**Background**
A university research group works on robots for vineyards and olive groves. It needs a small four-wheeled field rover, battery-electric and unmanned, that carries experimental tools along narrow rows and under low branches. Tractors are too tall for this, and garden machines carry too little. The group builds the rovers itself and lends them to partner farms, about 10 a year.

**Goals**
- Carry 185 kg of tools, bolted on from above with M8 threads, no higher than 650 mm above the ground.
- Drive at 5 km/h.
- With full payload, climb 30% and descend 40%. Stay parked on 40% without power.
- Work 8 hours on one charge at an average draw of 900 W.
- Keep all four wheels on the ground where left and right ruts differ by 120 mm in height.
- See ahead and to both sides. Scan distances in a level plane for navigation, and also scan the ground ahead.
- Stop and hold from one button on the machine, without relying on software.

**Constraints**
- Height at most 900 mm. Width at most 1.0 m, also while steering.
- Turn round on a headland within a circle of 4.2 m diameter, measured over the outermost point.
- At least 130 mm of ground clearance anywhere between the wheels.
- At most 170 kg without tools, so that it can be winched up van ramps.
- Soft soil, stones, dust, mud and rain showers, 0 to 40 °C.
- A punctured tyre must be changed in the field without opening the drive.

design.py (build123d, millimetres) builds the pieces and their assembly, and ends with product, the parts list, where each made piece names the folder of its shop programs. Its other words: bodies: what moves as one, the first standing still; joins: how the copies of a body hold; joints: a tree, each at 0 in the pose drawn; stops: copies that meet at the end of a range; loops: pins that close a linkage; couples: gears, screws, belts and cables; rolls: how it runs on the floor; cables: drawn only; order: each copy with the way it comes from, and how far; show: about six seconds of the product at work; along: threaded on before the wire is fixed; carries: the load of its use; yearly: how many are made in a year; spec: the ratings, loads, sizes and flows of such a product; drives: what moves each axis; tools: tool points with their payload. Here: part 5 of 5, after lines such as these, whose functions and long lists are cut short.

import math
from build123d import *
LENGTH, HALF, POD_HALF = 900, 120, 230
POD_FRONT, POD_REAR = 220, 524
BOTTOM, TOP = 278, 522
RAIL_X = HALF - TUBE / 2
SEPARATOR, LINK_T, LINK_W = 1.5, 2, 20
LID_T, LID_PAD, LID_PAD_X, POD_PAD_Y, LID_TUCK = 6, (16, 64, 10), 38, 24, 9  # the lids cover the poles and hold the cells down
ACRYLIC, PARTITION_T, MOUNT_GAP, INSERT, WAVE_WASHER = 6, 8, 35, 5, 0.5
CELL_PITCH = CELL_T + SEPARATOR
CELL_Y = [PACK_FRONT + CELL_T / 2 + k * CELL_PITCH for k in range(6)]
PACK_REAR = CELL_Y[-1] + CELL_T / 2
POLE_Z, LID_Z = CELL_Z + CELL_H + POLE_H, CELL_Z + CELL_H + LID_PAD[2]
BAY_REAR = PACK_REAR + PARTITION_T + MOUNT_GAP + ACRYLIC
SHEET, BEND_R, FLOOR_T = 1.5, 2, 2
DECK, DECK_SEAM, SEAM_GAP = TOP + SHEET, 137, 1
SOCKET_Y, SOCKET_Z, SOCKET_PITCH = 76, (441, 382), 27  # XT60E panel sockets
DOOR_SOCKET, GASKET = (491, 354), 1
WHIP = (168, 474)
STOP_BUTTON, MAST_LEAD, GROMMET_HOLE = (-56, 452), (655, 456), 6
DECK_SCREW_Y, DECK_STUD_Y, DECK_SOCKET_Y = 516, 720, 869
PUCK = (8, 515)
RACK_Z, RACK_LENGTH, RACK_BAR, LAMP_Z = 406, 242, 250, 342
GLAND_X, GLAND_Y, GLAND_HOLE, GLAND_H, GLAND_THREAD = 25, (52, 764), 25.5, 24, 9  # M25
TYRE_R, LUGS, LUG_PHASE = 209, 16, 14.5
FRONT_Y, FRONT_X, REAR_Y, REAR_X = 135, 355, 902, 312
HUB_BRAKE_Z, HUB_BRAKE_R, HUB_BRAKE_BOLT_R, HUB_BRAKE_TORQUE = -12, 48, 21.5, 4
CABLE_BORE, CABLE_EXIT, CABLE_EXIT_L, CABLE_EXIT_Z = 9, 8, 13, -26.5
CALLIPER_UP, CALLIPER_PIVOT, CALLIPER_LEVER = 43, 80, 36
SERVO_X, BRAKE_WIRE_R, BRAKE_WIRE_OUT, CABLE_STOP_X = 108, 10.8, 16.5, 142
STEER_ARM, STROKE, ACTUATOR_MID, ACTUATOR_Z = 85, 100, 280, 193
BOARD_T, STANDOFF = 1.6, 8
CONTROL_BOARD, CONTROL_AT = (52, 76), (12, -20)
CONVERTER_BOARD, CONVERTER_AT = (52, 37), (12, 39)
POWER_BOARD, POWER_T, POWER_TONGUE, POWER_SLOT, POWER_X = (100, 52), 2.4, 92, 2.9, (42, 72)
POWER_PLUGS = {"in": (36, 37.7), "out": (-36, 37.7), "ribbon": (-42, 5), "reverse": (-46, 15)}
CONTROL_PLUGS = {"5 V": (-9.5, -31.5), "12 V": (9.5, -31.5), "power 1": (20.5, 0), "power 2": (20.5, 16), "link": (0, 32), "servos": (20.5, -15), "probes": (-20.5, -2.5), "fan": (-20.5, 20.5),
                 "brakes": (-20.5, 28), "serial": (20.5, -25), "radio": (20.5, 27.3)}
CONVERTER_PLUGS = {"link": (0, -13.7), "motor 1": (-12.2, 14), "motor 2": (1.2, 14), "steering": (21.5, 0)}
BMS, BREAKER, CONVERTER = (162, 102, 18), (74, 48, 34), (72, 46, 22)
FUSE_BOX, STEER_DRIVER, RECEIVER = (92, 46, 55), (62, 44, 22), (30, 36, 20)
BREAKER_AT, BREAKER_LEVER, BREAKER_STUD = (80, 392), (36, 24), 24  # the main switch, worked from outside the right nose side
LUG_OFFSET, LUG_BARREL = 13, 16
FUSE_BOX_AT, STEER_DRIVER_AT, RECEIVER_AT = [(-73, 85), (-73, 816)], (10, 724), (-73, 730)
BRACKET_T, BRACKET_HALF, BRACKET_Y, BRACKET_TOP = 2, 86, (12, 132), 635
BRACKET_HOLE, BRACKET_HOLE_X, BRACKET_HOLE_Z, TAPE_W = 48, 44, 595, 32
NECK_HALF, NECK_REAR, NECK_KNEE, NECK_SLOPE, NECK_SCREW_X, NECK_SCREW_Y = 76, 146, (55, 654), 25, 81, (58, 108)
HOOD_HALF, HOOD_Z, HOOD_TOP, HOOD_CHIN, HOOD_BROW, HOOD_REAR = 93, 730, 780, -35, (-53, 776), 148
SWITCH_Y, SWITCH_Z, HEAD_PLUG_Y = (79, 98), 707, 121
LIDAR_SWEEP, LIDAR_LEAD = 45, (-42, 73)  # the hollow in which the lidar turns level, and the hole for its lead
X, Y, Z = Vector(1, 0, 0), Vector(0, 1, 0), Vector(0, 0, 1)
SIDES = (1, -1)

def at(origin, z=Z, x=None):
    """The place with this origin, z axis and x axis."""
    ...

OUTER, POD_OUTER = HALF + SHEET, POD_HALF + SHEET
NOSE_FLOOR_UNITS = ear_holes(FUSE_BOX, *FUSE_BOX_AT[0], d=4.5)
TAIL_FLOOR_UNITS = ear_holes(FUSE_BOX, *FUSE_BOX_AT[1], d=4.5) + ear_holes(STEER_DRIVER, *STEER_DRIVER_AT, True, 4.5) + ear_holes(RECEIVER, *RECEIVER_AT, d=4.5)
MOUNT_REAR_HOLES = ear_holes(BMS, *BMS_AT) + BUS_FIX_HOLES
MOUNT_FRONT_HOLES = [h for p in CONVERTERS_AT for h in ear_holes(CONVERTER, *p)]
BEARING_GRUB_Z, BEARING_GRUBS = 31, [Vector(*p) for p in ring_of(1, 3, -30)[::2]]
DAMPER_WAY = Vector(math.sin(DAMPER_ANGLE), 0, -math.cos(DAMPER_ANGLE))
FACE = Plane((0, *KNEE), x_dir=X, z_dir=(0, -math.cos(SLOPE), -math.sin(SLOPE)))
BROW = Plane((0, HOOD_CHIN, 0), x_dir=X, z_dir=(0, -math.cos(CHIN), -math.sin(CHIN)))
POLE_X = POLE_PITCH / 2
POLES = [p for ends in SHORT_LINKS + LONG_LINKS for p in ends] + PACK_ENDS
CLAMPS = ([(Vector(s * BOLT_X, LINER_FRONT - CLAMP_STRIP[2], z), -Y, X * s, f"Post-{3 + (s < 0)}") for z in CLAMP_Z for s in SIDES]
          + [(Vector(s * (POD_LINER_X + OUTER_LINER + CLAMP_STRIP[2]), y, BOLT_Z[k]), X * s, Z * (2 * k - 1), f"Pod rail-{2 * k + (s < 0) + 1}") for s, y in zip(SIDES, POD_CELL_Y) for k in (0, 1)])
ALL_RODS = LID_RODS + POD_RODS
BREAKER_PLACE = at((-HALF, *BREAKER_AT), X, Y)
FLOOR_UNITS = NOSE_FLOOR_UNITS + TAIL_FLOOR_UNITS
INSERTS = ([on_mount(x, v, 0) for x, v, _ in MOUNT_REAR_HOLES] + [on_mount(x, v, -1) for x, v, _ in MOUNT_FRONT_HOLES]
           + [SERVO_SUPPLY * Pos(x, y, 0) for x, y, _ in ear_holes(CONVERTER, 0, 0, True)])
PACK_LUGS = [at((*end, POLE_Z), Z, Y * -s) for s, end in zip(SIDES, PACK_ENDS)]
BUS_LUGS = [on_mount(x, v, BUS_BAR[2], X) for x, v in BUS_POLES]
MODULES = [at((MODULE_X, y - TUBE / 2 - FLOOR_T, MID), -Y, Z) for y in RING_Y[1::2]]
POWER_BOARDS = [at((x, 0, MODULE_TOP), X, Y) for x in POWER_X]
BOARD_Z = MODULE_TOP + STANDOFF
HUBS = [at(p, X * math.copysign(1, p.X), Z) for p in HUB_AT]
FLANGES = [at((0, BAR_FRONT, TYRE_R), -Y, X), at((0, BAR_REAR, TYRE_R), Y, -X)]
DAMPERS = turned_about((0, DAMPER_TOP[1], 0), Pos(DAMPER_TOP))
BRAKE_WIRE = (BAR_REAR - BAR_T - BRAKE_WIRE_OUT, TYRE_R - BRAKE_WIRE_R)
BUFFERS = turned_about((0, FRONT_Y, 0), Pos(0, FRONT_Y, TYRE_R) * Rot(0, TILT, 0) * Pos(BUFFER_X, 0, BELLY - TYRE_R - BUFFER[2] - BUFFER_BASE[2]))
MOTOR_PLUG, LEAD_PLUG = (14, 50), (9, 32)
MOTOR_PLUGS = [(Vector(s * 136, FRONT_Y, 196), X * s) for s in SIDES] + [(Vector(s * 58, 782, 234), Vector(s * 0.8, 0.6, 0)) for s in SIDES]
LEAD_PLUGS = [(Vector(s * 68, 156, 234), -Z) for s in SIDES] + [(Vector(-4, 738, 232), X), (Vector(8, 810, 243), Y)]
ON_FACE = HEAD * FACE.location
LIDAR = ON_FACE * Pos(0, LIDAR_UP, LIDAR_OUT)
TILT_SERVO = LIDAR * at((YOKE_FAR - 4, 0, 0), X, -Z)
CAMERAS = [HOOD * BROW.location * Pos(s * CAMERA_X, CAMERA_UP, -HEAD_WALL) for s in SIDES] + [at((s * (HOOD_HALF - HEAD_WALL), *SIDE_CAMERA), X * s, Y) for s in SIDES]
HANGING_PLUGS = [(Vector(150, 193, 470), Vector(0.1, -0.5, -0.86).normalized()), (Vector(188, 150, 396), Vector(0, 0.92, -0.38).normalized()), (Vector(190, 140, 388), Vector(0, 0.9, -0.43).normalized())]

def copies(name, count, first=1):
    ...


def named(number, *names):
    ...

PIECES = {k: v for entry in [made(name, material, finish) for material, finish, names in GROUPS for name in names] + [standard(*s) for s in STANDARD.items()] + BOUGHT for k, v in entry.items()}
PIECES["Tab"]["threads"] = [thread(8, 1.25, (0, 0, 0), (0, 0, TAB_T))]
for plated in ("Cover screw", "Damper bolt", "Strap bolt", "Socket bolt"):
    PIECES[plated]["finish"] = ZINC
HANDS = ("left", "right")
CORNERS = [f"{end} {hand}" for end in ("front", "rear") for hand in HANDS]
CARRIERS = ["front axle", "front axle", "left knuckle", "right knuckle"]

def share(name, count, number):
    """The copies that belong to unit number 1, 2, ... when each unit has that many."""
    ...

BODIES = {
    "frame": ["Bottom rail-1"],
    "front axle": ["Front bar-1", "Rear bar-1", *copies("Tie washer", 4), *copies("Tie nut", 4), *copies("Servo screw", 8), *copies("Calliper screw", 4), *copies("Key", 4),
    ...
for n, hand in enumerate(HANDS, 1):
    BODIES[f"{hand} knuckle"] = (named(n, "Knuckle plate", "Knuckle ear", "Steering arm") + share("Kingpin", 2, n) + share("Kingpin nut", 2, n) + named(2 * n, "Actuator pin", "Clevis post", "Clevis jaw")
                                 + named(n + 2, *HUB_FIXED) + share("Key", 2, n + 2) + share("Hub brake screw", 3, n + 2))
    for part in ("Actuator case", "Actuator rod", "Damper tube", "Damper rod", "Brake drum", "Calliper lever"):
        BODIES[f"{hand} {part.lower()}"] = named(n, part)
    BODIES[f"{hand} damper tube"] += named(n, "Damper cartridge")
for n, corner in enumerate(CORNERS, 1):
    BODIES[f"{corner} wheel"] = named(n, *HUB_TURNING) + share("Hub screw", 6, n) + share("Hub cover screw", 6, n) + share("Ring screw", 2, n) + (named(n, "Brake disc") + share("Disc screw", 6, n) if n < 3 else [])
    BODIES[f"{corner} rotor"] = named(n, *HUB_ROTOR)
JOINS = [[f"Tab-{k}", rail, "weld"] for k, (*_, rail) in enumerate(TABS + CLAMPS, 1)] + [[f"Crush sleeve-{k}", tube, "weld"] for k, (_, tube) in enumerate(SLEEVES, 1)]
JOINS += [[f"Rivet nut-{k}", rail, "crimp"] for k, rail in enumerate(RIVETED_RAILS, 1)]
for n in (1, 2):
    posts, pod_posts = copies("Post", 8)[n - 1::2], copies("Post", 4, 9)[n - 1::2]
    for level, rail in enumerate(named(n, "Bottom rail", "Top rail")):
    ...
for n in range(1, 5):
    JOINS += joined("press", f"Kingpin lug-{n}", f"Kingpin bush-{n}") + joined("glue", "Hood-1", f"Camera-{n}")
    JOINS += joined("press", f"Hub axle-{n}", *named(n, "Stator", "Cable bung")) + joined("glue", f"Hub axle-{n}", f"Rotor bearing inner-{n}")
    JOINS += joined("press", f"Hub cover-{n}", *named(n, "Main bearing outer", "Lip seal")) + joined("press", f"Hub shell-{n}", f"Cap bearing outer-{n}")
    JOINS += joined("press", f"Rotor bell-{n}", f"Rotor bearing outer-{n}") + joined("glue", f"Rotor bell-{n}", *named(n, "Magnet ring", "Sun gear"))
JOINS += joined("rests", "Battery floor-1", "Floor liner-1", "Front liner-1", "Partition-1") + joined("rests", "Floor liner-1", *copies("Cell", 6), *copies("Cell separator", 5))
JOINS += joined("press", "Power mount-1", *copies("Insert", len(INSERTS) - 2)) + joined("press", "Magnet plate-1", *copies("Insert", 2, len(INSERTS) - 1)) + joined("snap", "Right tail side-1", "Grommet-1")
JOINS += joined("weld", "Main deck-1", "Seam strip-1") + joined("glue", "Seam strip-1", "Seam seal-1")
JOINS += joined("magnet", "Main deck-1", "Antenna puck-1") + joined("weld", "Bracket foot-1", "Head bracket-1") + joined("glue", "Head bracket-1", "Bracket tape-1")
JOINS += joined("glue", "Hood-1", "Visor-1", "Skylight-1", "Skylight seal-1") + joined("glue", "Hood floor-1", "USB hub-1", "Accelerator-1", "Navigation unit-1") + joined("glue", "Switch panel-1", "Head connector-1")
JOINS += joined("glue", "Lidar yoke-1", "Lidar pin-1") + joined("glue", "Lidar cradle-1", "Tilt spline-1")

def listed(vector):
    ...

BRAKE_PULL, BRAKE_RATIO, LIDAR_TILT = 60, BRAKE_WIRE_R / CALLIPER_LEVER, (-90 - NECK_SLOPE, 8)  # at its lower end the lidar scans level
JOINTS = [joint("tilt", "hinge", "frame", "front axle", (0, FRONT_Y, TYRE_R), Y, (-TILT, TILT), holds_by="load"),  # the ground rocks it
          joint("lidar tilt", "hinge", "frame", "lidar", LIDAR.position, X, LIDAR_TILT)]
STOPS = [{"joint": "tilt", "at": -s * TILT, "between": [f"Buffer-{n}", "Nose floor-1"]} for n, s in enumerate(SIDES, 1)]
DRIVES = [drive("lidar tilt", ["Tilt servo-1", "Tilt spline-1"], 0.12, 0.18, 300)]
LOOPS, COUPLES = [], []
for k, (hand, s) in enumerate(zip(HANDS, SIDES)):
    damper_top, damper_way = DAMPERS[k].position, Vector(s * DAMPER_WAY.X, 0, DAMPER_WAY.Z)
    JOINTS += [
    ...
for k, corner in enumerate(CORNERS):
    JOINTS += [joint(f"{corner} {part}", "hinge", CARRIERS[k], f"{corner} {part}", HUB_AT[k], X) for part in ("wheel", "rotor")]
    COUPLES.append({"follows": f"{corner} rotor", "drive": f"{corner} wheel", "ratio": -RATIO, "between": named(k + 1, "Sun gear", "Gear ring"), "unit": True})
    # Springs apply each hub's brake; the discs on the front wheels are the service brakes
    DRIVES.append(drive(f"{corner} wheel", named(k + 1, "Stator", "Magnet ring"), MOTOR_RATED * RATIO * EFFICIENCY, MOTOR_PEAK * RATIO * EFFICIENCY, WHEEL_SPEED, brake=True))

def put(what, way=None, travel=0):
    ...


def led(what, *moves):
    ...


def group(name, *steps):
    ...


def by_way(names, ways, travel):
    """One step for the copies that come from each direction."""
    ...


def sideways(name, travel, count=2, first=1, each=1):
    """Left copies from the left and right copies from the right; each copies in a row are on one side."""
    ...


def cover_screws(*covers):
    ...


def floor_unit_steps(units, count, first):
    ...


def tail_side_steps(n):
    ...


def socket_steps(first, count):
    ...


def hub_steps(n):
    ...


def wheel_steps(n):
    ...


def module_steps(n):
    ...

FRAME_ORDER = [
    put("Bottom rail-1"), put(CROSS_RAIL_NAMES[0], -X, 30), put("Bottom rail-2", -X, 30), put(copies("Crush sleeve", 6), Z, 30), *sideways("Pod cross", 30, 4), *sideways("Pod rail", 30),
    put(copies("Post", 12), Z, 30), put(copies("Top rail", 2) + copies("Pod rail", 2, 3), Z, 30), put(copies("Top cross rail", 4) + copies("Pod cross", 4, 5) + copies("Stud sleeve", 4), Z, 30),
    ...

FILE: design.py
FRONT_ORDER = [
    put(copies("Shaft hanger", 2), -Z, 30), put(copies("Hanger bolt", 4), Z, 50),
    group("rocking beam", put("Front bar-1"), *sideways("Wheel plate", 20), put("Rear bar-1", Y, 30), put(copies("Bar spacer", 2), Z, 50), put(copies("Cable stop", 2), Z, 50), put(copies("Buffer seat", 2), Z, 50),
          *[step for n, s in enumerate(SIDES, 1) for step in (
              group(f"adjuster {n}", put(f"Cable adjuster-{n}"), put(f"Adjuster nut-{n}", -X * s, 20)), led(f"@adjuster {n}", X * s * 12, -Z * 50))],
          *[put(named(n, "Flange bearing", "Flange bearing ring"), way, 40) for n, way in ((1, -Y), (2, Y))], put(copies("Tie rod", 2), -Y, 240),
          *[put(share(name, 2, n), way, travel) for name in ("Tie washer", "Tie nut") for n, way, travel in ((1, -Y, 110), (2, Y, 40))],
          *[led(named(n, "Brake servo", "Brake drum"), -Y * 30, -Z * 50) for n in (1, 2)], put(copies("Servo screw", 8), -Y, 15),
          led("Rear thrust spacer-1", Y * 12, Z * 50), put(copies("Buffer", 2), Z, 30), *[put(share("Buffer bolt", 2, n), place.z_axis.direction, 20) for n, place in enumerate(BUFFERS, 1)]),
    put("@rocking beam", -Z, 100), put("Front thrust spacer-1", -Z, 50), put("Pivot shaft-1", -Y, 240), put(copies("Hanger set screw", 2), -Z, 25),
    *by_way(copies("Bearing set screw", 4), [(place * at((0, 0, 0), way)).z_axis.direction for place in FLANGES for way in BEARING_GRUBS], 20),
    *hub_steps(1), *wheel_steps(1), *hub_steps(2), *wheel_steps(2), *[led(named(n, "Calliper", "Calliper lever"), Z * 23, -X * s * 60) for n, s in enumerate(SIDES, 1)], *by_way(copies("Calliper screw", 4), [-X, -X, X, X], 25),
]
REAR_ORDER = [
    group("steered axle", put("Rear beam-1"), *sideways("Beam end", 20), *sideways("Kingpin lug", 20, 4, each=2), put(copies("Beam gusset", 4), Z, 30),
          *by_way(copies("Actuator anchor", 2), [-Y, Y], 20), put(copies("Clevis post", 4)[::2], Z, 70), put(copies("Clevis jaw", 4)[::2], Z, 50),
          put(copies("Saddle web", 2), Z, 30), put("Saddle-1", Z, 20), *by_way(copies("Kingpin bush", 4), [-Z, Z, -Z, Z], 18),
          *[step for n, s in enumerate(SIDES, 1) for step in (
              group(f"knuckle {n}", put(f"Knuckle plate-{n}"), put(named(n, "Knuckle ear", "Steering arm"), -X * s, 20), put(f"Clevis post-{2 * n}", Z, 70), put(f"Clevis jaw-{2 * n}", Z, 50),
                    *hub_steps(n + 2)),  # a box spanner reaches the axle nut only before the kingpins are in
              put(f"@knuckle {n}", X * s, 80), *by_way(share("Kingpin", 2, n), [Z, -Z], 40), *[led(nut, way * 8, Y * s * 60) for nut, way in zip(share("Kingpin nut", 2, n), (-Z, Z))],
              put(named(n, "Actuator case", "Actuator rod"), -Y * s, 80), put(share("Actuator pin", 2, n), Z, 46))]),
    put("@steered axle", -Z, 40), *[led(f"Saddle bolt-{k + 1}", Z * 45, X * SIDES[k] * 60 if k < 2 else Y * 60) for k in range(4)], *wheel_steps(3), *wheel_steps(4),
]
REAR_UNITS, FRONT_UNITS = len(MOUNT_REAR_HOLES), len(MOUNT_FRONT_HOLES)
PANEL_ORDER = [
    led("Floor liner-1", Z * 120, Y * 760),
    group("power panel", put("Power mount-1"), put(copies("Insert", REAR_UNITS), Y, 15), put(copies("Insert", FRONT_UNITS, REAR_UNITS + 1), -Y, 15),
          put(["Management unit-1", *copies("Bus bar", 2)], Y, 20), put(copies("Unit screw", REAR_UNITS), Y, 20),
          put(copies("Bus lug", 4), Y, 20), *[put(copies(name, 4, len(POLES) + 1), Y, 20) for name in ("Terminal washer", "Terminal screw")], put(["Logic converter-1", "Relay converter-1"], -Y, 20), put(copies("Unit screw", FRONT_UNITS, REAR_UNITS + 1), -Y, 20)),
    led("@power panel", Z * 1.5, -Y * 30, Z * 260), led(copies("Mount bolt", 4), Y * 70, Z * 260), led(copies("Mount spacer", 4), -Y * 26, Z * 260), put("Partition-1", Z, 260),
    *floor_unit_steps(["Steering driver-1", "Receiver-1", "Fuse module-2"], len(TAIL_FLOOR_UNITS), len(NOSE_FLOOR_UNITS) + 1),
]
POWER_ORDER = [
    *[led(share("Side liner", 2, n), Z * 7, -X * s * 30, Z * 260) for n, s in enumerate(SIDES, 1)],
    put(copies("Inner pod liner", 2), Z, 260), put(copies("Pod floor liner", 2), Z, 260), put(copies("Long chock", 2), Z, 260), put(copies("Short chock", 2), Z, 260),
    put(["Charge connector-1", "Charge fuse-1"], X, 30), put(copies("Connector screw", 4), X, 30), put(copies("Cell", 3, 6), Z, 260),
    *[step for n, s in enumerate(SIDES, 1) for step in (
        group(f"pod liner {n}", put(f"Outer pod liner-{n}"), put(f"Cell pad-{n + 2}", -X * s, 10)), led(f"@pod liner {n}", X * s * 1.5, Z * 260), led(f"Clamp strip-{n + 2}", X * s, -Y * s * 55, X * s * 40))],
    put("Cell separator-5", Z, 260), led("Cell-5", -Y * CELL_PITCH, Z * 260), *[put(f"{name}-{n}", Z, 260) for n in (4, 3, 2, 1) for name in ("Cell separator", "Cell")],
    group("locking liner", put("Front liner-1"), put(copies("Cell pad", 2), Y, 10), put(copies("Clamp strip", 2), -Y, 10)), led("@locking liner", -Y * 2.5, Z * 260),
    *by_way(copies("Clamp screw", len(CLAMPS)), [way for _, way, *_ in CLAMPS], 25),
    put(copies("Short link", 3) + copies("Cable lug", 2), Z, 40), *[led(f"Long link-{k + 1}", Z * 4, -X * SIDES[k // 2] * 85, Z * 40) for k in range(4)],
    *[put(copies(name, len(POLES)), Z, 40) for name in ("Terminal washer", "Terminal screw")],
    group("lid", put("Battery lid-1"), put(copies("Lid pad", 12), -Z, 15)), put("@lid", Z, 50),
    *[step for n, s in enumerate(SIDES, 1) for step in (group(f"pod lid {n}", put(f"Pod lid-{n}"), put(share("Lid pad", 2, n + 6), -Z, 15)), led(f"@pod lid {n}", Y * s * (LID_TUCK + 1), Z * 50))],
    put(copies("Lid rod", len(ALL_RODS)), Z, 260), *[put(copies(name, len(ALL_RODS)), Z, 30) for name in ("Lid washer", "Lid nut")],
    *tail_side_steps(1), *tail_side_steps(2), *cover_screws("Left tail side-1", "Right tail side-1"),
    *module_steps(1), *module_steps(2),
]
COVER_ORDER = [
    put("Whip antenna-1", Y, 20), led("Small nut-3", -Y * 40, Z * 80),
    group("deck", put("Main deck-1"), put("Seam strip-1", -Z, 10), put("Seam seal-1", Z, 10)), put("@deck", Z, 80), put("Nose deck-1", Z, 80), *cover_screws("Main deck-1"),
    put(copies("Deck stud", 2) + copies("Head rod", 4), Z, 20), put(copies("Deck washer", 10), Z, 70), put(copies("Coupling nut", 10), Z, 70),
    *[step for n in (1, 2) for step in (group(f"socket {n}", put(f"Deck socket-{n}"), put(f"Crush sleeve-{6 + n}", Z, 30)), put(f"@socket {n}", Z, 20))], put(copies("Socket bolt", 2), Z, 35),
    group("socket side", put("Left nose side-1"), put("Open cap-1", X, 20), *socket_steps(1, 2)), group("socket door", put("Left door-1"), *socket_steps(3, 1)),
    group("breaker side", put("Right nose side-1"), put("Air vent-1", -X, 20), put("Breaker-1", X, 30), put(copies("Ear screw", 2, len(FLOOR_UNITS) + 1), -X, 25), put(copies("Ear nut", 2, len(FLOOR_UNITS) + 1), X, 20)),
    led("@socket side", (12, -12, 0), Z * 260), led("@breaker side", (-12, -12, 0), -X * 38, Z * 260), *sideways("Side strip", 20), put("@socket door", X, 20), put("Right door-1", -X, 20),
    group("servo supply", put("Magnet plate-1"), put(copies("Magnet", 2), -Y, 10), put(copies("Insert", 2, len(INSERTS) - 1), Y, 15), put("Servo converter-1", Y, 20), put(copies("Unit screw", 2, REAR_UNITS + FRONT_UNITS + 1), Y, 20)),
    group("nose", put("Nose plate-1"), put("@servo supply", Y, 20)), put("@nose", -Y, 40),
    *cover_screws("Nose plate-1", "Left nose side-1", "Right nose side-1", "Side strip-1", "Side strip-2", "Left door-1", "Right door-1"),
    put(copies("Socket cap", 2), X, 12),
    group("tail", put("Tail plate-1"), put("Stop button-1", Y, 50), put("Stop button nut-1", -Y, 50), put("Air vent-2", Y, 20)), put("@tail", Y, 60),
    *[step for n in (1, 2) for step in (group(f"rack side {n}", put(f"Rack strap-{n}"), put(f"Rack arm-{n}", Y, 20)), put(f"@rack side {n}", Y, 20))],
    put(copies("Tail lamp", 2) + copies("Strap bolt", 4), Y, 25), put("Rack bar-1", Z, 20), put(copies("Rack screw", 2), Z, 60), put(copies("Small nut", 2), -Z, 20),
    put(["Mast-1", "Mast cap-1"], -X, 20), put("Strap bolt-5", -X, 25), put("Antenna puck-1", Z, 20),
    *[step for n, place in enumerate(DAMPERS, 1) for step in (
        group(f"damper {n}", put(f"Damper tube-{n}"), put(f"Damper bush-{n}", X, 15), put(named(n, "Damper cartridge", "Damper rod"), (place * at((0, 0, 0), DAMPER_WAY)).z_axis.direction, 170), put(f"Damper sleeve-{n}", Y, 25)),
        put(f"@damper {n}", Z, 340))], *sideways("Damper washer", 15), *sideways("Damper bolt", 30),
    put(copies("Short spacer", 2) + copies("Long spacer", 2), -Z, 50), put(copies("Damper pin", 2), -Y, 120), put(copies("Damper nut", 2), Y, 25),
    put(copies("Motor plug", 2) + copies("Lead plug", 2), -Z, 60), put(copies("Motor plug", 2, 3) + copies("Lead plug", 2, 3), -Y, 80),
]
HEAD_ORDER = [
    group("head", put("Bracket foot-1"), put("Head bracket-1", Z, 20), put("Bracket tape-1", -Y, 10), put("Neck-1", Z, 20), put(copies("Neck screw", 4), Z, 35), put(copies("Neck nut", 4), -Z, 30),
          group("switches", put("Switch panel-1"), put(copies("Toggle switch", 2), -X, 25), put(copies("Switch nut", 2), X, 20), put("Head connector-1", X, 15)), put("@switches", X, 30),
          put("Left neck cover-1", X, 20), put("Right neck cover-1", -X, 20), put(copies("Panel screw", 4), FACE.z_dir, 15),
          put("Lidar yoke-1", FACE.z_dir, 20), put(copies("Yoke screw", 2), FACE.z_dir, 18),
          group("scanner", put("Lidar cradle-1"), put("Lidar-1", FACE.z_dir, 30), put(copies("Lidar screw", 2), -FACE.z_dir, 15)), put("@scanner", FACE.z_dir, 50),
          put("Lidar pin-1", X, 15), put(["Tilt servo-1", "Tilt spline-1"], -X, 25), put(copies("Tiny screw", 2, 5), -X, 12),
          put("Hood floor-1", Z, 20), put(copies("Head screw", 4), Z, 20), put(["Computer-1", "USB hub-1", "Accelerator-1", "Navigation unit-1"], Z, 20), put(copies("Tiny screw", 4), Z, 15),
          group("hood", put("Hood-1"), put("Visor-1", BROW.z_dir, 10), put("Skylight seal-1", Z, 10), put("Skylight-1", Z, 10), *[led(f"Camera-{k}", -way * 28, -Z * 60) for k, way in enumerate([BROW.z_dir, BROW.z_dir, X, -X], 1)]),
          put("@hood", Z, 60), put(copies("Head screw", 4, 5), -Z, 15)),
    put(copies("Head washer", 4), Z, 40), put("@head", Z, 50),
    *[led(copies(name, 4, first)[k::2], Z * 28, X * s * 40) for name, first in (("Head washer", 5), ("Coupling nut", 11)) for k, s in enumerate(SIDES)],
    put(["Head cable plug-1", *copies("Spare plug", 2)], X, 30),
]


# ---------------------------------------------------------------- cables

RED, DARK, BLUE, RIBBON = "red rubber", "black rubber", "blue rubber", "grey plastic"


def cable(d, finish, *way):
    """A cable through points on the frame, or on the body last named."""
    body, stations = "frame", []
    for item in way:
        if isinstance(item, str):
            body = item
        else:
            stations.append((body, Vector(item)))
    runs = [(b - a).normalized() for (_, a), (_, b) in zip(stations, stations[1:])]
    ways = [runs[0]] + [(a + b).normalized() for a, b in zip(runs, runs[1:])] + [runs[-1]]
    return {"d": d, "finish": finish, "through": [[body, listed(point), listed(way)] for (body, point), way in zip(stations, ways)]}


def handed(s, *points):
    return [(s * x, y, z) for x, y, z in points]


def through_gland(y, inward, back):
    return [(GLAND_X - inward, y + back, z) for z in (BOTTOM + GLAND_H + 2, BOTTOM + 8, BOTTOM - GLAND_THREAD - 1)]


def lug_tip(place, upright=False):
    return (place * (Pos(LUG_OFFSET, 0, LUG_BARREL) if upright else Pos(22, 0, LINK_T))).position


def on_plug(board, thickness, x, y):
    return (board * Pos(x, y, thickness + 6)).position


def controller_plugs(module):
    return {name: on_plug(module * Pos(*CONTROL_AT, BOARD_Z), BOARD_T, *place) for name, place in CONTROL_PLUGS.items()}


def converter_plugs(module):
    return {name: on_plug(module * Pos(*CONVERTER_AT, BOARD_Z), BOARD_T, *place) for name, place in CONVERTER_PLUGS.items()}


def plug_ends(places, size):
    """Both ends of each inline plug, with a point a little beyond each."""
    return [([start - way * 8, start], [start + way * size[1], start + way * (size[1] + 8)]) for start, way in places]


def side_duct(z):
    """Rearward between the cells' side liners and the right-hand covers, clear of the poles."""
    return [(-83, 152, z), (-94, 173, z), (-106, 200, z), (-RAIL_X, 260, z), (-RAIL_X, 590, z)]


PLUS_IN, PLUS_OUT, MINUS_IN, MINUS_OUT = [lug_tip(place, True) for place in BUS_LUGS]

FUSE_TOP, BMS_FACE, SLOT_Y = BOTTOM + FUSE_BOX[2], BAY_REAR + BMS[2], BAY_REAR - ACRYLIC / 2
PARTITION_Y, FUSE_FRONT, CONVERTER_Y = PACK_REAR + PARTITION_T / 2, FUSE_BOX_AT[1][1] - FUSE_BOX[0] / 2, ACRYLIC + CONVERTER[2]
BREAKER_IN, BREAKER_OUT = [(BREAKER_PLACE * Pos(-s * BREAKER_STUD, 0, BREAKER[2] + 9)).position for s in SIDES]
MOTOR_ENDS, LEAD_ENDS = plug_ends(MOTOR_PLUGS, MOTOR_PLUG), plug_ends(LEAD_PLUGS, LEAD_PLUG)
FRONT_CONTROL, REAR_CONTROL = [controller_plugs(module) for module in MODULES]
MAIN = 8.5
# The left actuator's lead turns back into its motor's end cap in a slack loop of R28, which takes up the actuator's swing
ACTUATOR_LOOP = [(57, 738, 232), (77, 744, 226), (85, 758, 213), "left actuator case", (77, 773, 199), (57, 779, ACTUATOR_Z), (49, 779, ACTUATOR_Z)]
LEADS = [
    # The pack's output, the breaker, the management unit, the bus bars and both fuse modules
    cable(MAIN, RED, lug_tip(PACK_LUGS[0]), (57, 186, 491), (48, 172, 491), (28, 163, 486), (-10, 161, 478), (-48, 156, 468), (-72, 132, 456), (-77, 90, 440), (-77, 62, 416), BREAKER_IN + Z * 3),
    cable(MAIN, DARK, lug_tip(PACK_LUGS[1]), (61, PARTITION_Y, 491), (48, 652, 488), (10, 654, 478), (-22, 662, 470), (-29, SLOT_Y + 10, 466), (-18, 712, 462), (10, 715, 460), (28, BMS_FACE, 460)),
    cable(MAIN, RED, BREAKER_OUT + Y * 3, (-77, 128, BREAKER_AT[1]), *side_duct(BREAKER_AT[1]), (-102, 640, 408), (-78, 662, 418), (-70, 690, 416), (-68, 716, 398), (-67, 718, 374), PLUS_IN),
    cable(MAIN, DARK, (28, BMS_FACE, 340), (14, 715, 346), (-14, 717, 357), MINUS_IN),
    cable(MAIN, RED, PLUS_OUT, (-70, 730, 328), (-84, FUSE_FRONT, 318)), cable(MAIN, DARK, MINUS_OUT, (-40, 730, 326), (-64, FUSE_FRONT, 318)),
    cable(MAIN, RED, BREAKER_OUT - Z * 3, (-78, 104, 360), (-84, 100, FUSE_TOP)),
    cable(MAIN, DARK, (-84, 116, FUSE_TOP), (-80, 120, 358), (-78, 134, 377), *side_duct(381), (-108, 634, 390), (-98, 649, 398), (-70, 652, 412), (-54, 672, 420), (-50, 706, 408), (-42, 722, 380), (-36, 716, 366), MINUS_IN),
    # The sleeved loom to the front with 5 V and the 12 V stop line, and the serial line between the controller boards
    cable(6, DARK, (-70, 120, FUSE_TOP), (-70, 124, 354), (-74, 136, 367), *side_duct(368), (-110, 640, 400), (-96, 660, 430), (-76, SLOT_Y, 434), (-72, 720, 424), (-72, 776, 380), (-73, 794, FUSE_TOP)),
    cable(3, RIBBON, FRONT_CONTROL["serial"], (60, 74, 434), (58, 36, 430), (20, 28, 430), (-50, 36, 428), (-66, 100, 412), (-74, 136, 405), *side_duct(404), (-100, 640, 426), (-64, 660, 444), (-58, SLOT_Y + 10, 450),
          (-20, 738, 438), (46, 752, 430), (62, 796, 432), REAR_CONTROL["serial"]),
    # Nine voltage taps, each fused at its pole, and the temperature probe
    cable(4, BLUE, (POLE_X + 10, CELL_Y[3], POLE_Z + 1), (80, 470, 490), (80, 560, 490), (78, PARTITION_Y, 491), (62, 662, 494), (0, 664, 488), (-22, SLOT_Y, 484), (-16, 704, 481), (10, 706, 477), (20, BMS_FACE, 474)),
    # Charge connector and the socket in the door, each behind its fuse
    cable(7, RED, PLUS_OUT, (-52, 728, 350), (-30, 722, 405), (-38, 696, 452), (-38, SLOT_Y - 4, 460), (-10, 646, 464), (70, 650, 466), (101, 646, 467), (RAIL_X, 626, 468), (RAIL_X, 560, 470), (RAIL_X, 490, 476), (114, 464, 489), (126, 455, 493), (137, 453, 485), (138, 453, 470)),
    cable(7, DARK, MINUS_OUT, (-18, 718, 352), (-19, 708, 396), (-27, 690, 436), (-26, 668, 448), (0, 644, 454), (70, 646, 456), (101, 645, 457), (RAIL_X, 624, 458), (RAIL_X, 560, 460), (RAIL_X, 510, 468), (113, 486, 487), (126, 478, 493),
          (146, 479, 488), (156, 480, 468), (153, 476, 442), (138, 471, 424)),
    cable(7, RED, (138, 453, 438), (138, 453, 424)),
    cable(5, RED, (145, 474, 448), (168, 488, 434), (182, 491, 390), (198, 491, 360), (219.5, *DOOR_SOCKET)),
    # Converters: in from the nearer fuse module, and out
    cable(4, RED, (-76, 782, FUSE_TOP), (-52, 752, 368), (-22, 700, 422), (-20, SLOT_Y, 428), (-8, 658, 426), (15, 656, 420)),
    cable(4, RED, (-82, 782, FUSE_TOP), (-60, 752, 370), (-31, 700, 422), (-30, SLOT_Y, 427), (-28, 660, 414), (-27, 658, 388)),
    cable(4, BLUE, (15, 656, 430), (-8, 658, 436), (-20, SLOT_Y, 438), (-22, 710, 432), (-44, 760, 380), (-58, 782, FUSE_TOP)),
    cable(4, BLUE, (3, 658, 388), (-3, 654, 408), (-20, 651, 426), (-29, 660, 435), (-30, SLOT_Y, 437), (-29, 716, 428), (-52, 760, 378), (-64, 782, FUSE_TOP)),
    cable(4, RED, (-74, 46, FUSE_TOP), (-70, 36, 350), (-54, 22, 352), (-CONVERTER[0] / 2, 18, 346)),
    # Stop button, receiver, antennas and steering driver
    cable(4, RED, (STOP_BUTTON[0], LENGTH + SHEET - 45, STOP_BUTTON[1]), (-62, 838, 440), (-74, 834, 390), (-78, 834, FUSE_TOP)),
    *[cable(3, finish, (-59, 745, z), (-57, 758, z + 2), (-57, FUSE_FRONT, z + 4)) for finish, z in ((RED, 293), (DARK, 287))],
    cable(3, BLUE, (-66, 726, 298), (-56, 736, 340), (-16, 764, 384), (2, 792, 420), REAR_CONTROL["radio"]),
    cable(2.5, DARK, (WHIP[0], POD_REAR - 7.5, WHIP[1]), (165, 502, 479), (144, 494, 489), (124, 495, 491), (113, 506, 484), (108, 560, 480), (102, 634, 478), (70, 656, 476), (0, 658, 466), (-44, SLOT_Y, 476), (-30, 730, 470),
          (24, 776, 440), (MODULES[1] * Pos(*CONTROL_AT, BOARD_Z) * Pos(0, 20, BOARD_T + 14)).position),
    cable(2.5, DARK, (-124, 661, 476), (-134, 660, 468), (-130, 655, 457), (-124, *MAST_LEAD), (-117, *MAST_LEAD), (-100, 650, 452), (-50, 652, 450), (-32, SLOT_Y, 446), (-30, 706, 438), (-36, 736, 380), (-72, 736, 298)),
    cable(5, RED, (-50, 792, 298), (-22, 791, 298), (-3, 782, 298), (0, 764, 296), (0, 746, 292)),
    cable(3, RIBBON, REAR_CONTROL["servos"], (50, 796, 426), (36, 776, 380), (20, 744, 326), (16, 728, 300)),
    cable(3, RIBBON, converter_plugs(MODULES[1])["steering"], (-22, 796, 428), (-8, 774, 380), (0, 744, 326), (2, 728, 300)),
    # Nose sockets
    *[cable(5, RED, (-62, 50, FUSE_TOP), (-50, 36, 366), (10, 30, z - 12), (76, 36, z), (98, 62, z), (OUTER - 12, SOCKET_Y, z)) for z in SOCKET_Z],
]
for module in MODULES:
    y = module.position.Y
    lower, upper = [{name: on_plug(module * board, POWER_T, *place) for name, place in POWER_PLUGS.items()} for board in POWER_BOARDS]
    control, shifter = controller_plugs(module), converter_plugs(module)
    LEADS += [
        # Fuse module -> power boards -> motor controllers
        *[cable(5, RED, (x, y - 70, FUSE_TOP), (x, y - 82, 390), (-56, y - 88, board["in"].Z - 10), board["in"] - X * 13) for x, board in ((-56, lower), (-62, upper))],
        cable(5, RED, upper["out"] + X * 13, (84, y - 80, 478), (90, y - 50, 470), (86, y - 30, 462), (72, y - 24, 458)),
        cable(5, RED, lower["out"] + X * 13, (80, y - 96, 444), (66, y - 108, 426), (0, y - 106, 424), (-50, y - 74, 424), (-56, y - 40, 428), (-40, y - 24, 430)),
        # Logic supply, ribbons, throttle, reversing and Hall signals, fan and probes
        *[cable(4, finish, (x, y - 76, FUSE_TOP), (-44, y - 86, 372), (20, y - 90, end.Z - 12), (80, y - 84, end.Z - 4), (86, y - 69, end.Z), end + X * 5) for finish, x, end in ((BLUE, -54, control["5 V"]), (RED, -58, control["12 V"]))],
        cable(1.5, RIBBON, control["power 1"], (44, y - 74, 434), (66, y - 70, 436), (72, y - 60, 446), (66, y - 55, 455), lower["ribbon"]),
        cable(1.5, RIBBON, control["power 2"], (30, y - 78, 435), (68, y - 76, 436), (76, y - 62, 460), (74, y - 55, 484), (62, y - 55, 487), upper["ribbon"]),
        cable(1.5, RIBBON, control["link"] - Y * 3, (-2.6, y - 76, 412), shifter["link"] - Y * 3),
        cable(2.5, BLUE, shifter["motor 1"], (-44, y - 73, 400), (-54, y - 60, 400), (-52, y - 32, 401), (-40, y - 24, 402)),
        cable(2.5, BLUE, shifter["motor 2"], (-30, y - 80, 413), (20, y - 84, 413), (78, y - 78, 411), (88, y - 50, 408), (84, y - 30, 403), (72, y - 24, 402)),
        cable(2, DARK, upper["reverse"], (66, y - 65, 488), (82, y - 54, 486), (82, y - 30, 482), (72, y - 24, 480)),
        cable(2, DARK, lower["reverse"], (58, y - 62, 460), (30, y - 54, 464), (-36, y - 54, 465), (-52, y - 44, 464), (-50, y - 28, 462), (-40, y - 24, 460)),
        cable(2, DARK, control["fan"], (15, y - 72, 388), (15, y - 68, 382)),
        cable(1.5, DARK, (61, y - 46, 458), (62, y - 55, 458), (70, y - 62, 457), (78, y - 68, 430), (76, y - 76, 396), (50, y - 74, 391), control["probes"]),
        cable(1.5, DARK, (-29, y - 46, 458), (-30, y - 55, 458), (-40, y - 61, 455), (-46, y - 70, 430), (-40, y - 80, 394), (30, y - 78, 390), control["probes"]),
    ]
for k, (hand, s) in enumerate(zip(HANDS, SIDES)):
    front, rear = GLAND_Y
    # Motor cables, from the controllers through the floor to their plugs, and on along the hollow axles; the hub brakes' leads join them at the plugs
    (to_plug, from_plug), (to_servo, from_servo) = MOTOR_ENDS[k], LEAD_ENDS[k]
    drop = [(72, 122, 412), (92, 116, 388), (88, 84, 364), (56, 58, 348), (30, 50, 328)] if s > 0 else [(-40, 122, 412), (-60, 112, 394), (-58, 80, 368), (-36, 56, 346), (-26, 49, 324)]
    LEADS.append(cable(7, DARK, *drop, *handed(s, *through_gland(front, 0, -3.5), (34, 54, 250), (52, 76, 250), (64, 104, 246)), "front axle", *handed(s, (69, 122, 220), (90, 132, 199)), *to_plug))
    LEADS.append(cable(2.5, RED, FRONT_CONTROL["brakes"], (6, 66, 380), *handed(s, (18, 52, 326), *through_gland(front, 6, 0.5), (26, 62, 254), (44, 84, 252), (58, 110, 243)), "front axle", *handed(s, (65, 128, 218), (90, 139, 197)), *to_plug))
    LEADS.append(cable(7, DARK, "front axle", *from_plug, *handed(s, (218, 143, 194), (236, 139, 201), (246, FRONT_Y, TYRE_R - 0.5), (253, FRONT_Y, TYRE_R), (266, FRONT_Y, TYRE_R), (FRONT_X + CABLE_EXIT_Z - 7, FRONT_Y, TYRE_R))))
    to_plug, from_plug = MOTOR_ENDS[k + 2]
    drop = [(72, 853, 412), (84, 846, 388), (76, 818, 360), (54, 788, 346), (30, 771, 328)] if s > 0 else [(-40, 853, 412), (-58, 842, 396), (-54, 810, 370), (-36, 782, 350), (-26, 769, 326)]
    LEADS.append(cable(7, DARK, *drop, *handed(s, *through_gland(rear, 0, 4), (34, 770, 245)), *to_plug))
    LEADS.append(cable(2.5, RED, REAR_CONTROL["brakes"], (6, 796, 378), *handed(s, (28, 766, 330), *through_gland(rear, -6, -1), (37, 766, 250)), *to_plug))
    LEADS.append(cable(7, DARK, *from_plug, *handed(s, (140, 842, 228), (170, 880, 215)), f"{hand} knuckle", *handed(s, (194, 899, TYRE_R), (208, REAR_Y, TYRE_R), (222, REAR_Y, TYRE_R), (REAR_X + CABLE_EXIT_Z - 7, REAR_Y, TYRE_R))))
    # Actuator, tail lamp, the brake servo's signal and supply, and the Bowden cable
    to_plug, from_plug = LEAD_ENDS[3 - k]
    LEADS.append(cable(5, DARK, (5 + s * 18, 722, 300), *handed(s, (22, 728, 320), (25, 744, 328), (25, 757, 319), *through_gland(rear, 0, -5), (20, 766, 250) if s > 0 else (25, 750, 244)), *to_plug))
    run = [(5, 950, 242), "right actuator case", (5, 1010, 230), (5, 1025, 212)] if s > 0 else ACTUATOR_LOOP
    LEADS.append(cable(5, DARK, *from_plug, *run))
    LEADS.append(cable(2.5, DARK, (-50, 794, 318), *handed(s, (17, 788, 322), (19, 770, 318), *through_gland(rear, 6, -0.5), (20, 774, 254), (40, 880, 252), (70, 935, 250), (104, 942, 266), (RAIL_X, 930, LAMP_Z - 22))))
    for d, finish, inward, start in ((2, BLUE, 3, [FRONT_CONTROL["servos"], (48, 66, 426), *handed(s, (26, 56, 380))]), (3, RED, -2, [(s * 20, CONVERTER_Y, 340), (s * 24, 44, 340)])):
        LEADS.append(cable(d, finish, *start, *handed(s, (GLAND_X - inward, 57, 324), *through_gland(front, inward, 5), (30 - inward, 68, 257), (44 - inward, 104, 254)), "front axle", *handed(s, (58 - inward, 142, 252)), *to_servo))
    LEADS.append(cable(3, BLUE, "front axle", *from_servo, *handed(s, (78, 162, 188), (87, 167, 191), (88, 168, 199))))
    reach = [(186, 157, 204), (208, 154, 222), (238, 142, 234), (256, 118, 238), (265, 102, 248)] if s > 0 else [(-186, 158, 204), (-208, 159, 222), (-244, 164, 231), (-263, 170, 246)]
    sheath_end, lever = [(HUBS[k] * Pos(up, CALLIPER_LEVER, -88)).position for up in (58, CALLIPER_PIVOT - 4)]
    LEADS.append(cable(3, DARK, f"{hand} brake drum", (s * SERVO_X, *BRAKE_WIRE), "front axle", *[(s * x, *BRAKE_WIRE) for x in (CABLE_STOP_X, CABLE_STOP_X + 20, CABLE_STOP_X + 27)], *reach, sheath_end, f"{hand} calliper lever", lever))
for hub, carrier in zip(HUBS, CARRIERS):
    # The cable's sheath ends in the axle; its loose cores go on inside the stator, which stands still, to the winding and Hall board and to the brake
    for d, finish, y, way in ((4, BLUE, 1.5, [(19, -21), (22, -15.5), (26, -14), (33, -14)]), (2, RED, -2.5, [(19, -22), (22, HUB_BRAKE_Z)])):
        LEADS.append(cable(d, finish, carrier, *[(hub * Pos(x, y, z)).position for x, z in [(0, CABLE_EXIT_Z - 7), (4, CABLE_EXIT_Z - 1), (13, CABLE_EXIT_Z + 2)] + way]))
PLUG_ENDS = [start + way * length for (start, way), length in zip(HANGING_PLUGS, (28, 22, 22))]
NOSE_SOCKET = Vector(OUTER + GASKET + 5, SOCKET_Y, SOCKET_Z[0])
LEADS += [
    # The sleeved head cable, its red and black tails, and the two spare leads
    cable(9, DARK, (NECK_HALF + 11, HEAD_PLUG_Y + 4, SWITCH_Z), (102, 122, 700), (107, 119, 680), (112, 120, 653), (120, 137, 620), (132, 171, 576), (142, 195, 538), (148, 201, 502), HANGING_PLUGS[0][0]),
    cable(3.5, RED, PLUG_ENDS[0] + Y * 3, (160, 156, 432), (166, 124, 432), (162, 92, 437), (144, 76, 440), NOSE_SOCKET - Y * 4),
    cable(3.5, DARK, PLUG_ENDS[0] - Y * 3, (157, 152, 430), (161, 124, 427), (158, 95, 434), (142, 82, 441), NOSE_SOCKET + Y * 4),
    *[cable(3.5, RED, NOSE_SOCKET - Z * 2 * k, (148, 76, 439 - 2 * k), (170, 85, 428 - 4 * k), (184 + 2 * k, 107, 413 - 7 * k), start) for k, (start, _) in enumerate(HANGING_PLUGS[1:])],
    # GNSS antenna, over the deck and up through the bracket
    cable(2.5, DARK, (PUCK[0] - 23, PUCK[1], DECK + 4), (-51, 476, 527), (13, 387, 527), (36, 305, 528), (-6, 262, 540), (-40, 190, 572), (-BRACKET_HOLE_X, 131, BRACKET_HOLE_Z), (-20, 90, 590), (30, 70, 585), (24, 98, 606),
          (0, 100, BRACKET_TOP), (-20, 92, 690), (-36, 74, HOOD_Z), (-40, 52, 748), (-40, 20, 744)),
    # In the head: connector, switches, computer, hub, accelerator, navigation unit, cameras, lidar and its servo
    cable(4, RED, (NECK_HALF - 8, HEAD_PLUG_Y, SWITCH_Z), (40, 116, 704), (-18, 108, 706), (-38, 104, 726), (-37, 102, 744), (-24, 100, 748)),
    *[cable(2, RED, (NECK_HALF - 18, y, SWITCH_Z), (30, y, 708), (-20, y + 4, 712), (-33, y + 6, 728), (-33, y + 6, 742), (-24, y + 6, 746)) for y in SWITCH_Y],
    cable(3, DARK, (-55, 112, 742), (-40, 114, 747), (-24, 112, 746)), cable(3, DARK, (-24, 54, 746), (-32, 44, 745), (-32, 20, 743)), cable(3, DARK, (-24, 60, 750), (-32, 46, 756), (-18, 22, 756), (16, 12, 742.5)),
    *[cable(2, RED, (NECK_HALF - 8, HEAD_PLUG_Y, SWITCH_Z + 3), (36, 112, 712), (-20, 100, 712), (-42, 90, 728), *way) for way in ([(-45, 86, 740), (-55, 84, 741)], [(-44, 76, 744), (-52, 46, 742), (-62, 20, 741)])],
    *[cable(2.5, DARK, (camera * Pos(0, 0, -6)).position, *way, (-72, 90 + 8 * k, 747)) for k, (camera, way) in enumerate(zip(CAMERAS, (
        [(24, -12, 758), (-20, 14, 764), (-62, 60, 762)], [(-32, -14, 758), (-56, 24, 762), (-68, 70, 760)], [(68, 54, 762), (30, 42, 768), (-30, 56, 768), (-62, 92, 760)], [(-74, 62, 757), (-70, 90, 758)])))],
    cable(3, DARK, "lidar", (LIDAR * Pos(-32, 15, -16)).position, (LIDAR * Pos(-39, 19, -12)).position, "frame", *[(ON_FACE * Pos(LIDAR_LEAD[0] + x, LIDAR_LEAD[1] + up, z)).position for x, up, z in ((-2, 4, 16), (1, -1, -1.5))],
          (-40, 50, 716), (-42, 62, HOOD_Z), (-46, 50, 748), (-46, 20, 746)),
    *[cable(1.5, finish, (TILT_SERVO * Pos(6, 8 + k, -14)).position, *[(ON_FACE * Pos(LIDAR_LEAD[0] + x, LIDAR_LEAD[1] + up + k, z)).position for x, up, z in ((-22, 4, 18), (-8, 5, 8), (-2, 1, -1.5))],
            (-44, 50 + k, 718), (-45, 58 + k, HOOD_Z), (-50, 46, 746 + k), (-56, 20, 746 + k)) for finish, k in ((RED, 0), (DARK, -1.6))],
]


PAYLOAD_KG, MASS_KG = 185, 135
INNER_STROKE, OUTER_STROKE = 49, 39  # the outer wheel at 28 degrees to the inner one's 36, so that all four roll about one centre
TOOL_MOUNTS = copies("Coupling nut", 6, 5)

product = {
    "name": "Field rover",
    "yearly": 10,
    "pieces": PIECES,
    "bodies": BODIES,
    "joins": JOINS,
    "joints": JOINTS,
    "stops": STOPS,
    "loops": LOOPS,
    "couples": COUPLES,
    "drives": DRIVES,
    "rolls": {"along": [0, -1, 0], "wheels": [[f"{corner} wheel", f"Tyre-{n}"] for n, corner in enumerate(CORNERS, 1)]},
    "tools": [{"on": "Main deck-1", "at": [0, DECK_SCREW_Y, DECK], "payload_kg": PAYLOAD_KG}],  # the tool stands on six coupling nuts, not on the sheet
    "carries": [{"on": TOOL_MOUNTS, "newtons": round(PAYLOAD_KG * 9.81)}],
    # Supply rails
    #   25.6 V, 150 A   eight cells -> breaker and main switch (+), management unit (-) -> front fuse module; bus bars -> rear fuse module and charge fuse. The drives' peak is 134 A
    #   25.6 V, 50 A    charge fuse -> charge connector; its 30 A fuse -> the socket in the door
    #   25.6 V, 10 A    fuses ahead of the relays: rear module -> logic and relay converters, front module -> servo converter
    #   25.6 V, 80 A    each fuse module's relay -> two 40 A fuses -> power boards (30 A relay, current sensor, XT60 plugs) -> motor controllers; the rear one also feeds the steering driver
    #   12 V, 5 A       relay converter -> receiver, tail lamps, and the stop line: stop button -> receiver's relay -> coils of both 80 A relays, controller boards -> fans and four hub brakes (2.7 A)
    #   5 V, 10 A       logic converter -> controller and converter boards; through the nose socket and the head cable to computer, USB hub and navigation unit
    #   5 V, 10 A       servo converter -> each brake servo, by a lead of its own
    # Drivers and inputs
    #   commands        receiver (mast) -> rear controller board, which the computer reaches by Wi-Fi (whip antenna); a serial line joins the two controller boards
    #   hub motors      one motor controller each, 30 A peak: three phases, the Hall leads and the brake's pair in one plugged cable through the hollow axle
    #   hub brakes      a transistor on the controller board of their end lets them off while the rover drives; without current their springs apply them
    #   actuators       steering driver, 7 A each, set by the rear board's two servo pulses: motor and potentiometer leads in one cable through the tail floor; the rear converter board reads them
    #   brake servos    front controller board: signal leads through the nose floor; a Bowden cable to each calliper. The front boards' radio and steering plugs are spare
    #   probes, fans    the controller board of their drive module
    #   lidar, its servo and the GNSS antenna: navigation unit; four cameras: USB hub; hub, accelerator and navigation unit: the computer's USB ports
    #   stop button     opens the stop line: both 80 A relays cut the hub motors and actuators, all four hub brakes fall in, and both controller boards sense it
    "cables": LEADS,
    "order": FRAME_ORDER + FRONT_ORDER + PANEL_ORDER + REAR_ORDER + POWER_ORDER + COVER_ORDER + HEAD_ORDER,
    "show": [
        {"move": {"roll": 700, "lidar tilt": LIDAR_TILT[0]}, "seconds": 1.5},
        {"move": {"roll": 1000, "left actuator": OUTER_STROKE, "right actuator": INNER_STROKE, "lidar tilt": LIDAR_TILT[1]}, "seconds": 1.2},
        {"move": {"roll": 1300, "left actuator": -INNER_STROKE, "right actuator": -OUTER_STROKE}, "seconds": 1.5},
        {"move": {"roll": 1700, "left actuator": 0, "right actuator": 0, "lidar tilt": 0}, "seconds": 1.2},
        {"move": {"left brake": BRAKE_PULL, "right brake": BRAKE_PULL}, "seconds": 0.6},
    ],
    "spec": {"grams": MASS_KG * 1000, "volts": 25.6, "watts": 900, "run_hours": 8},
}
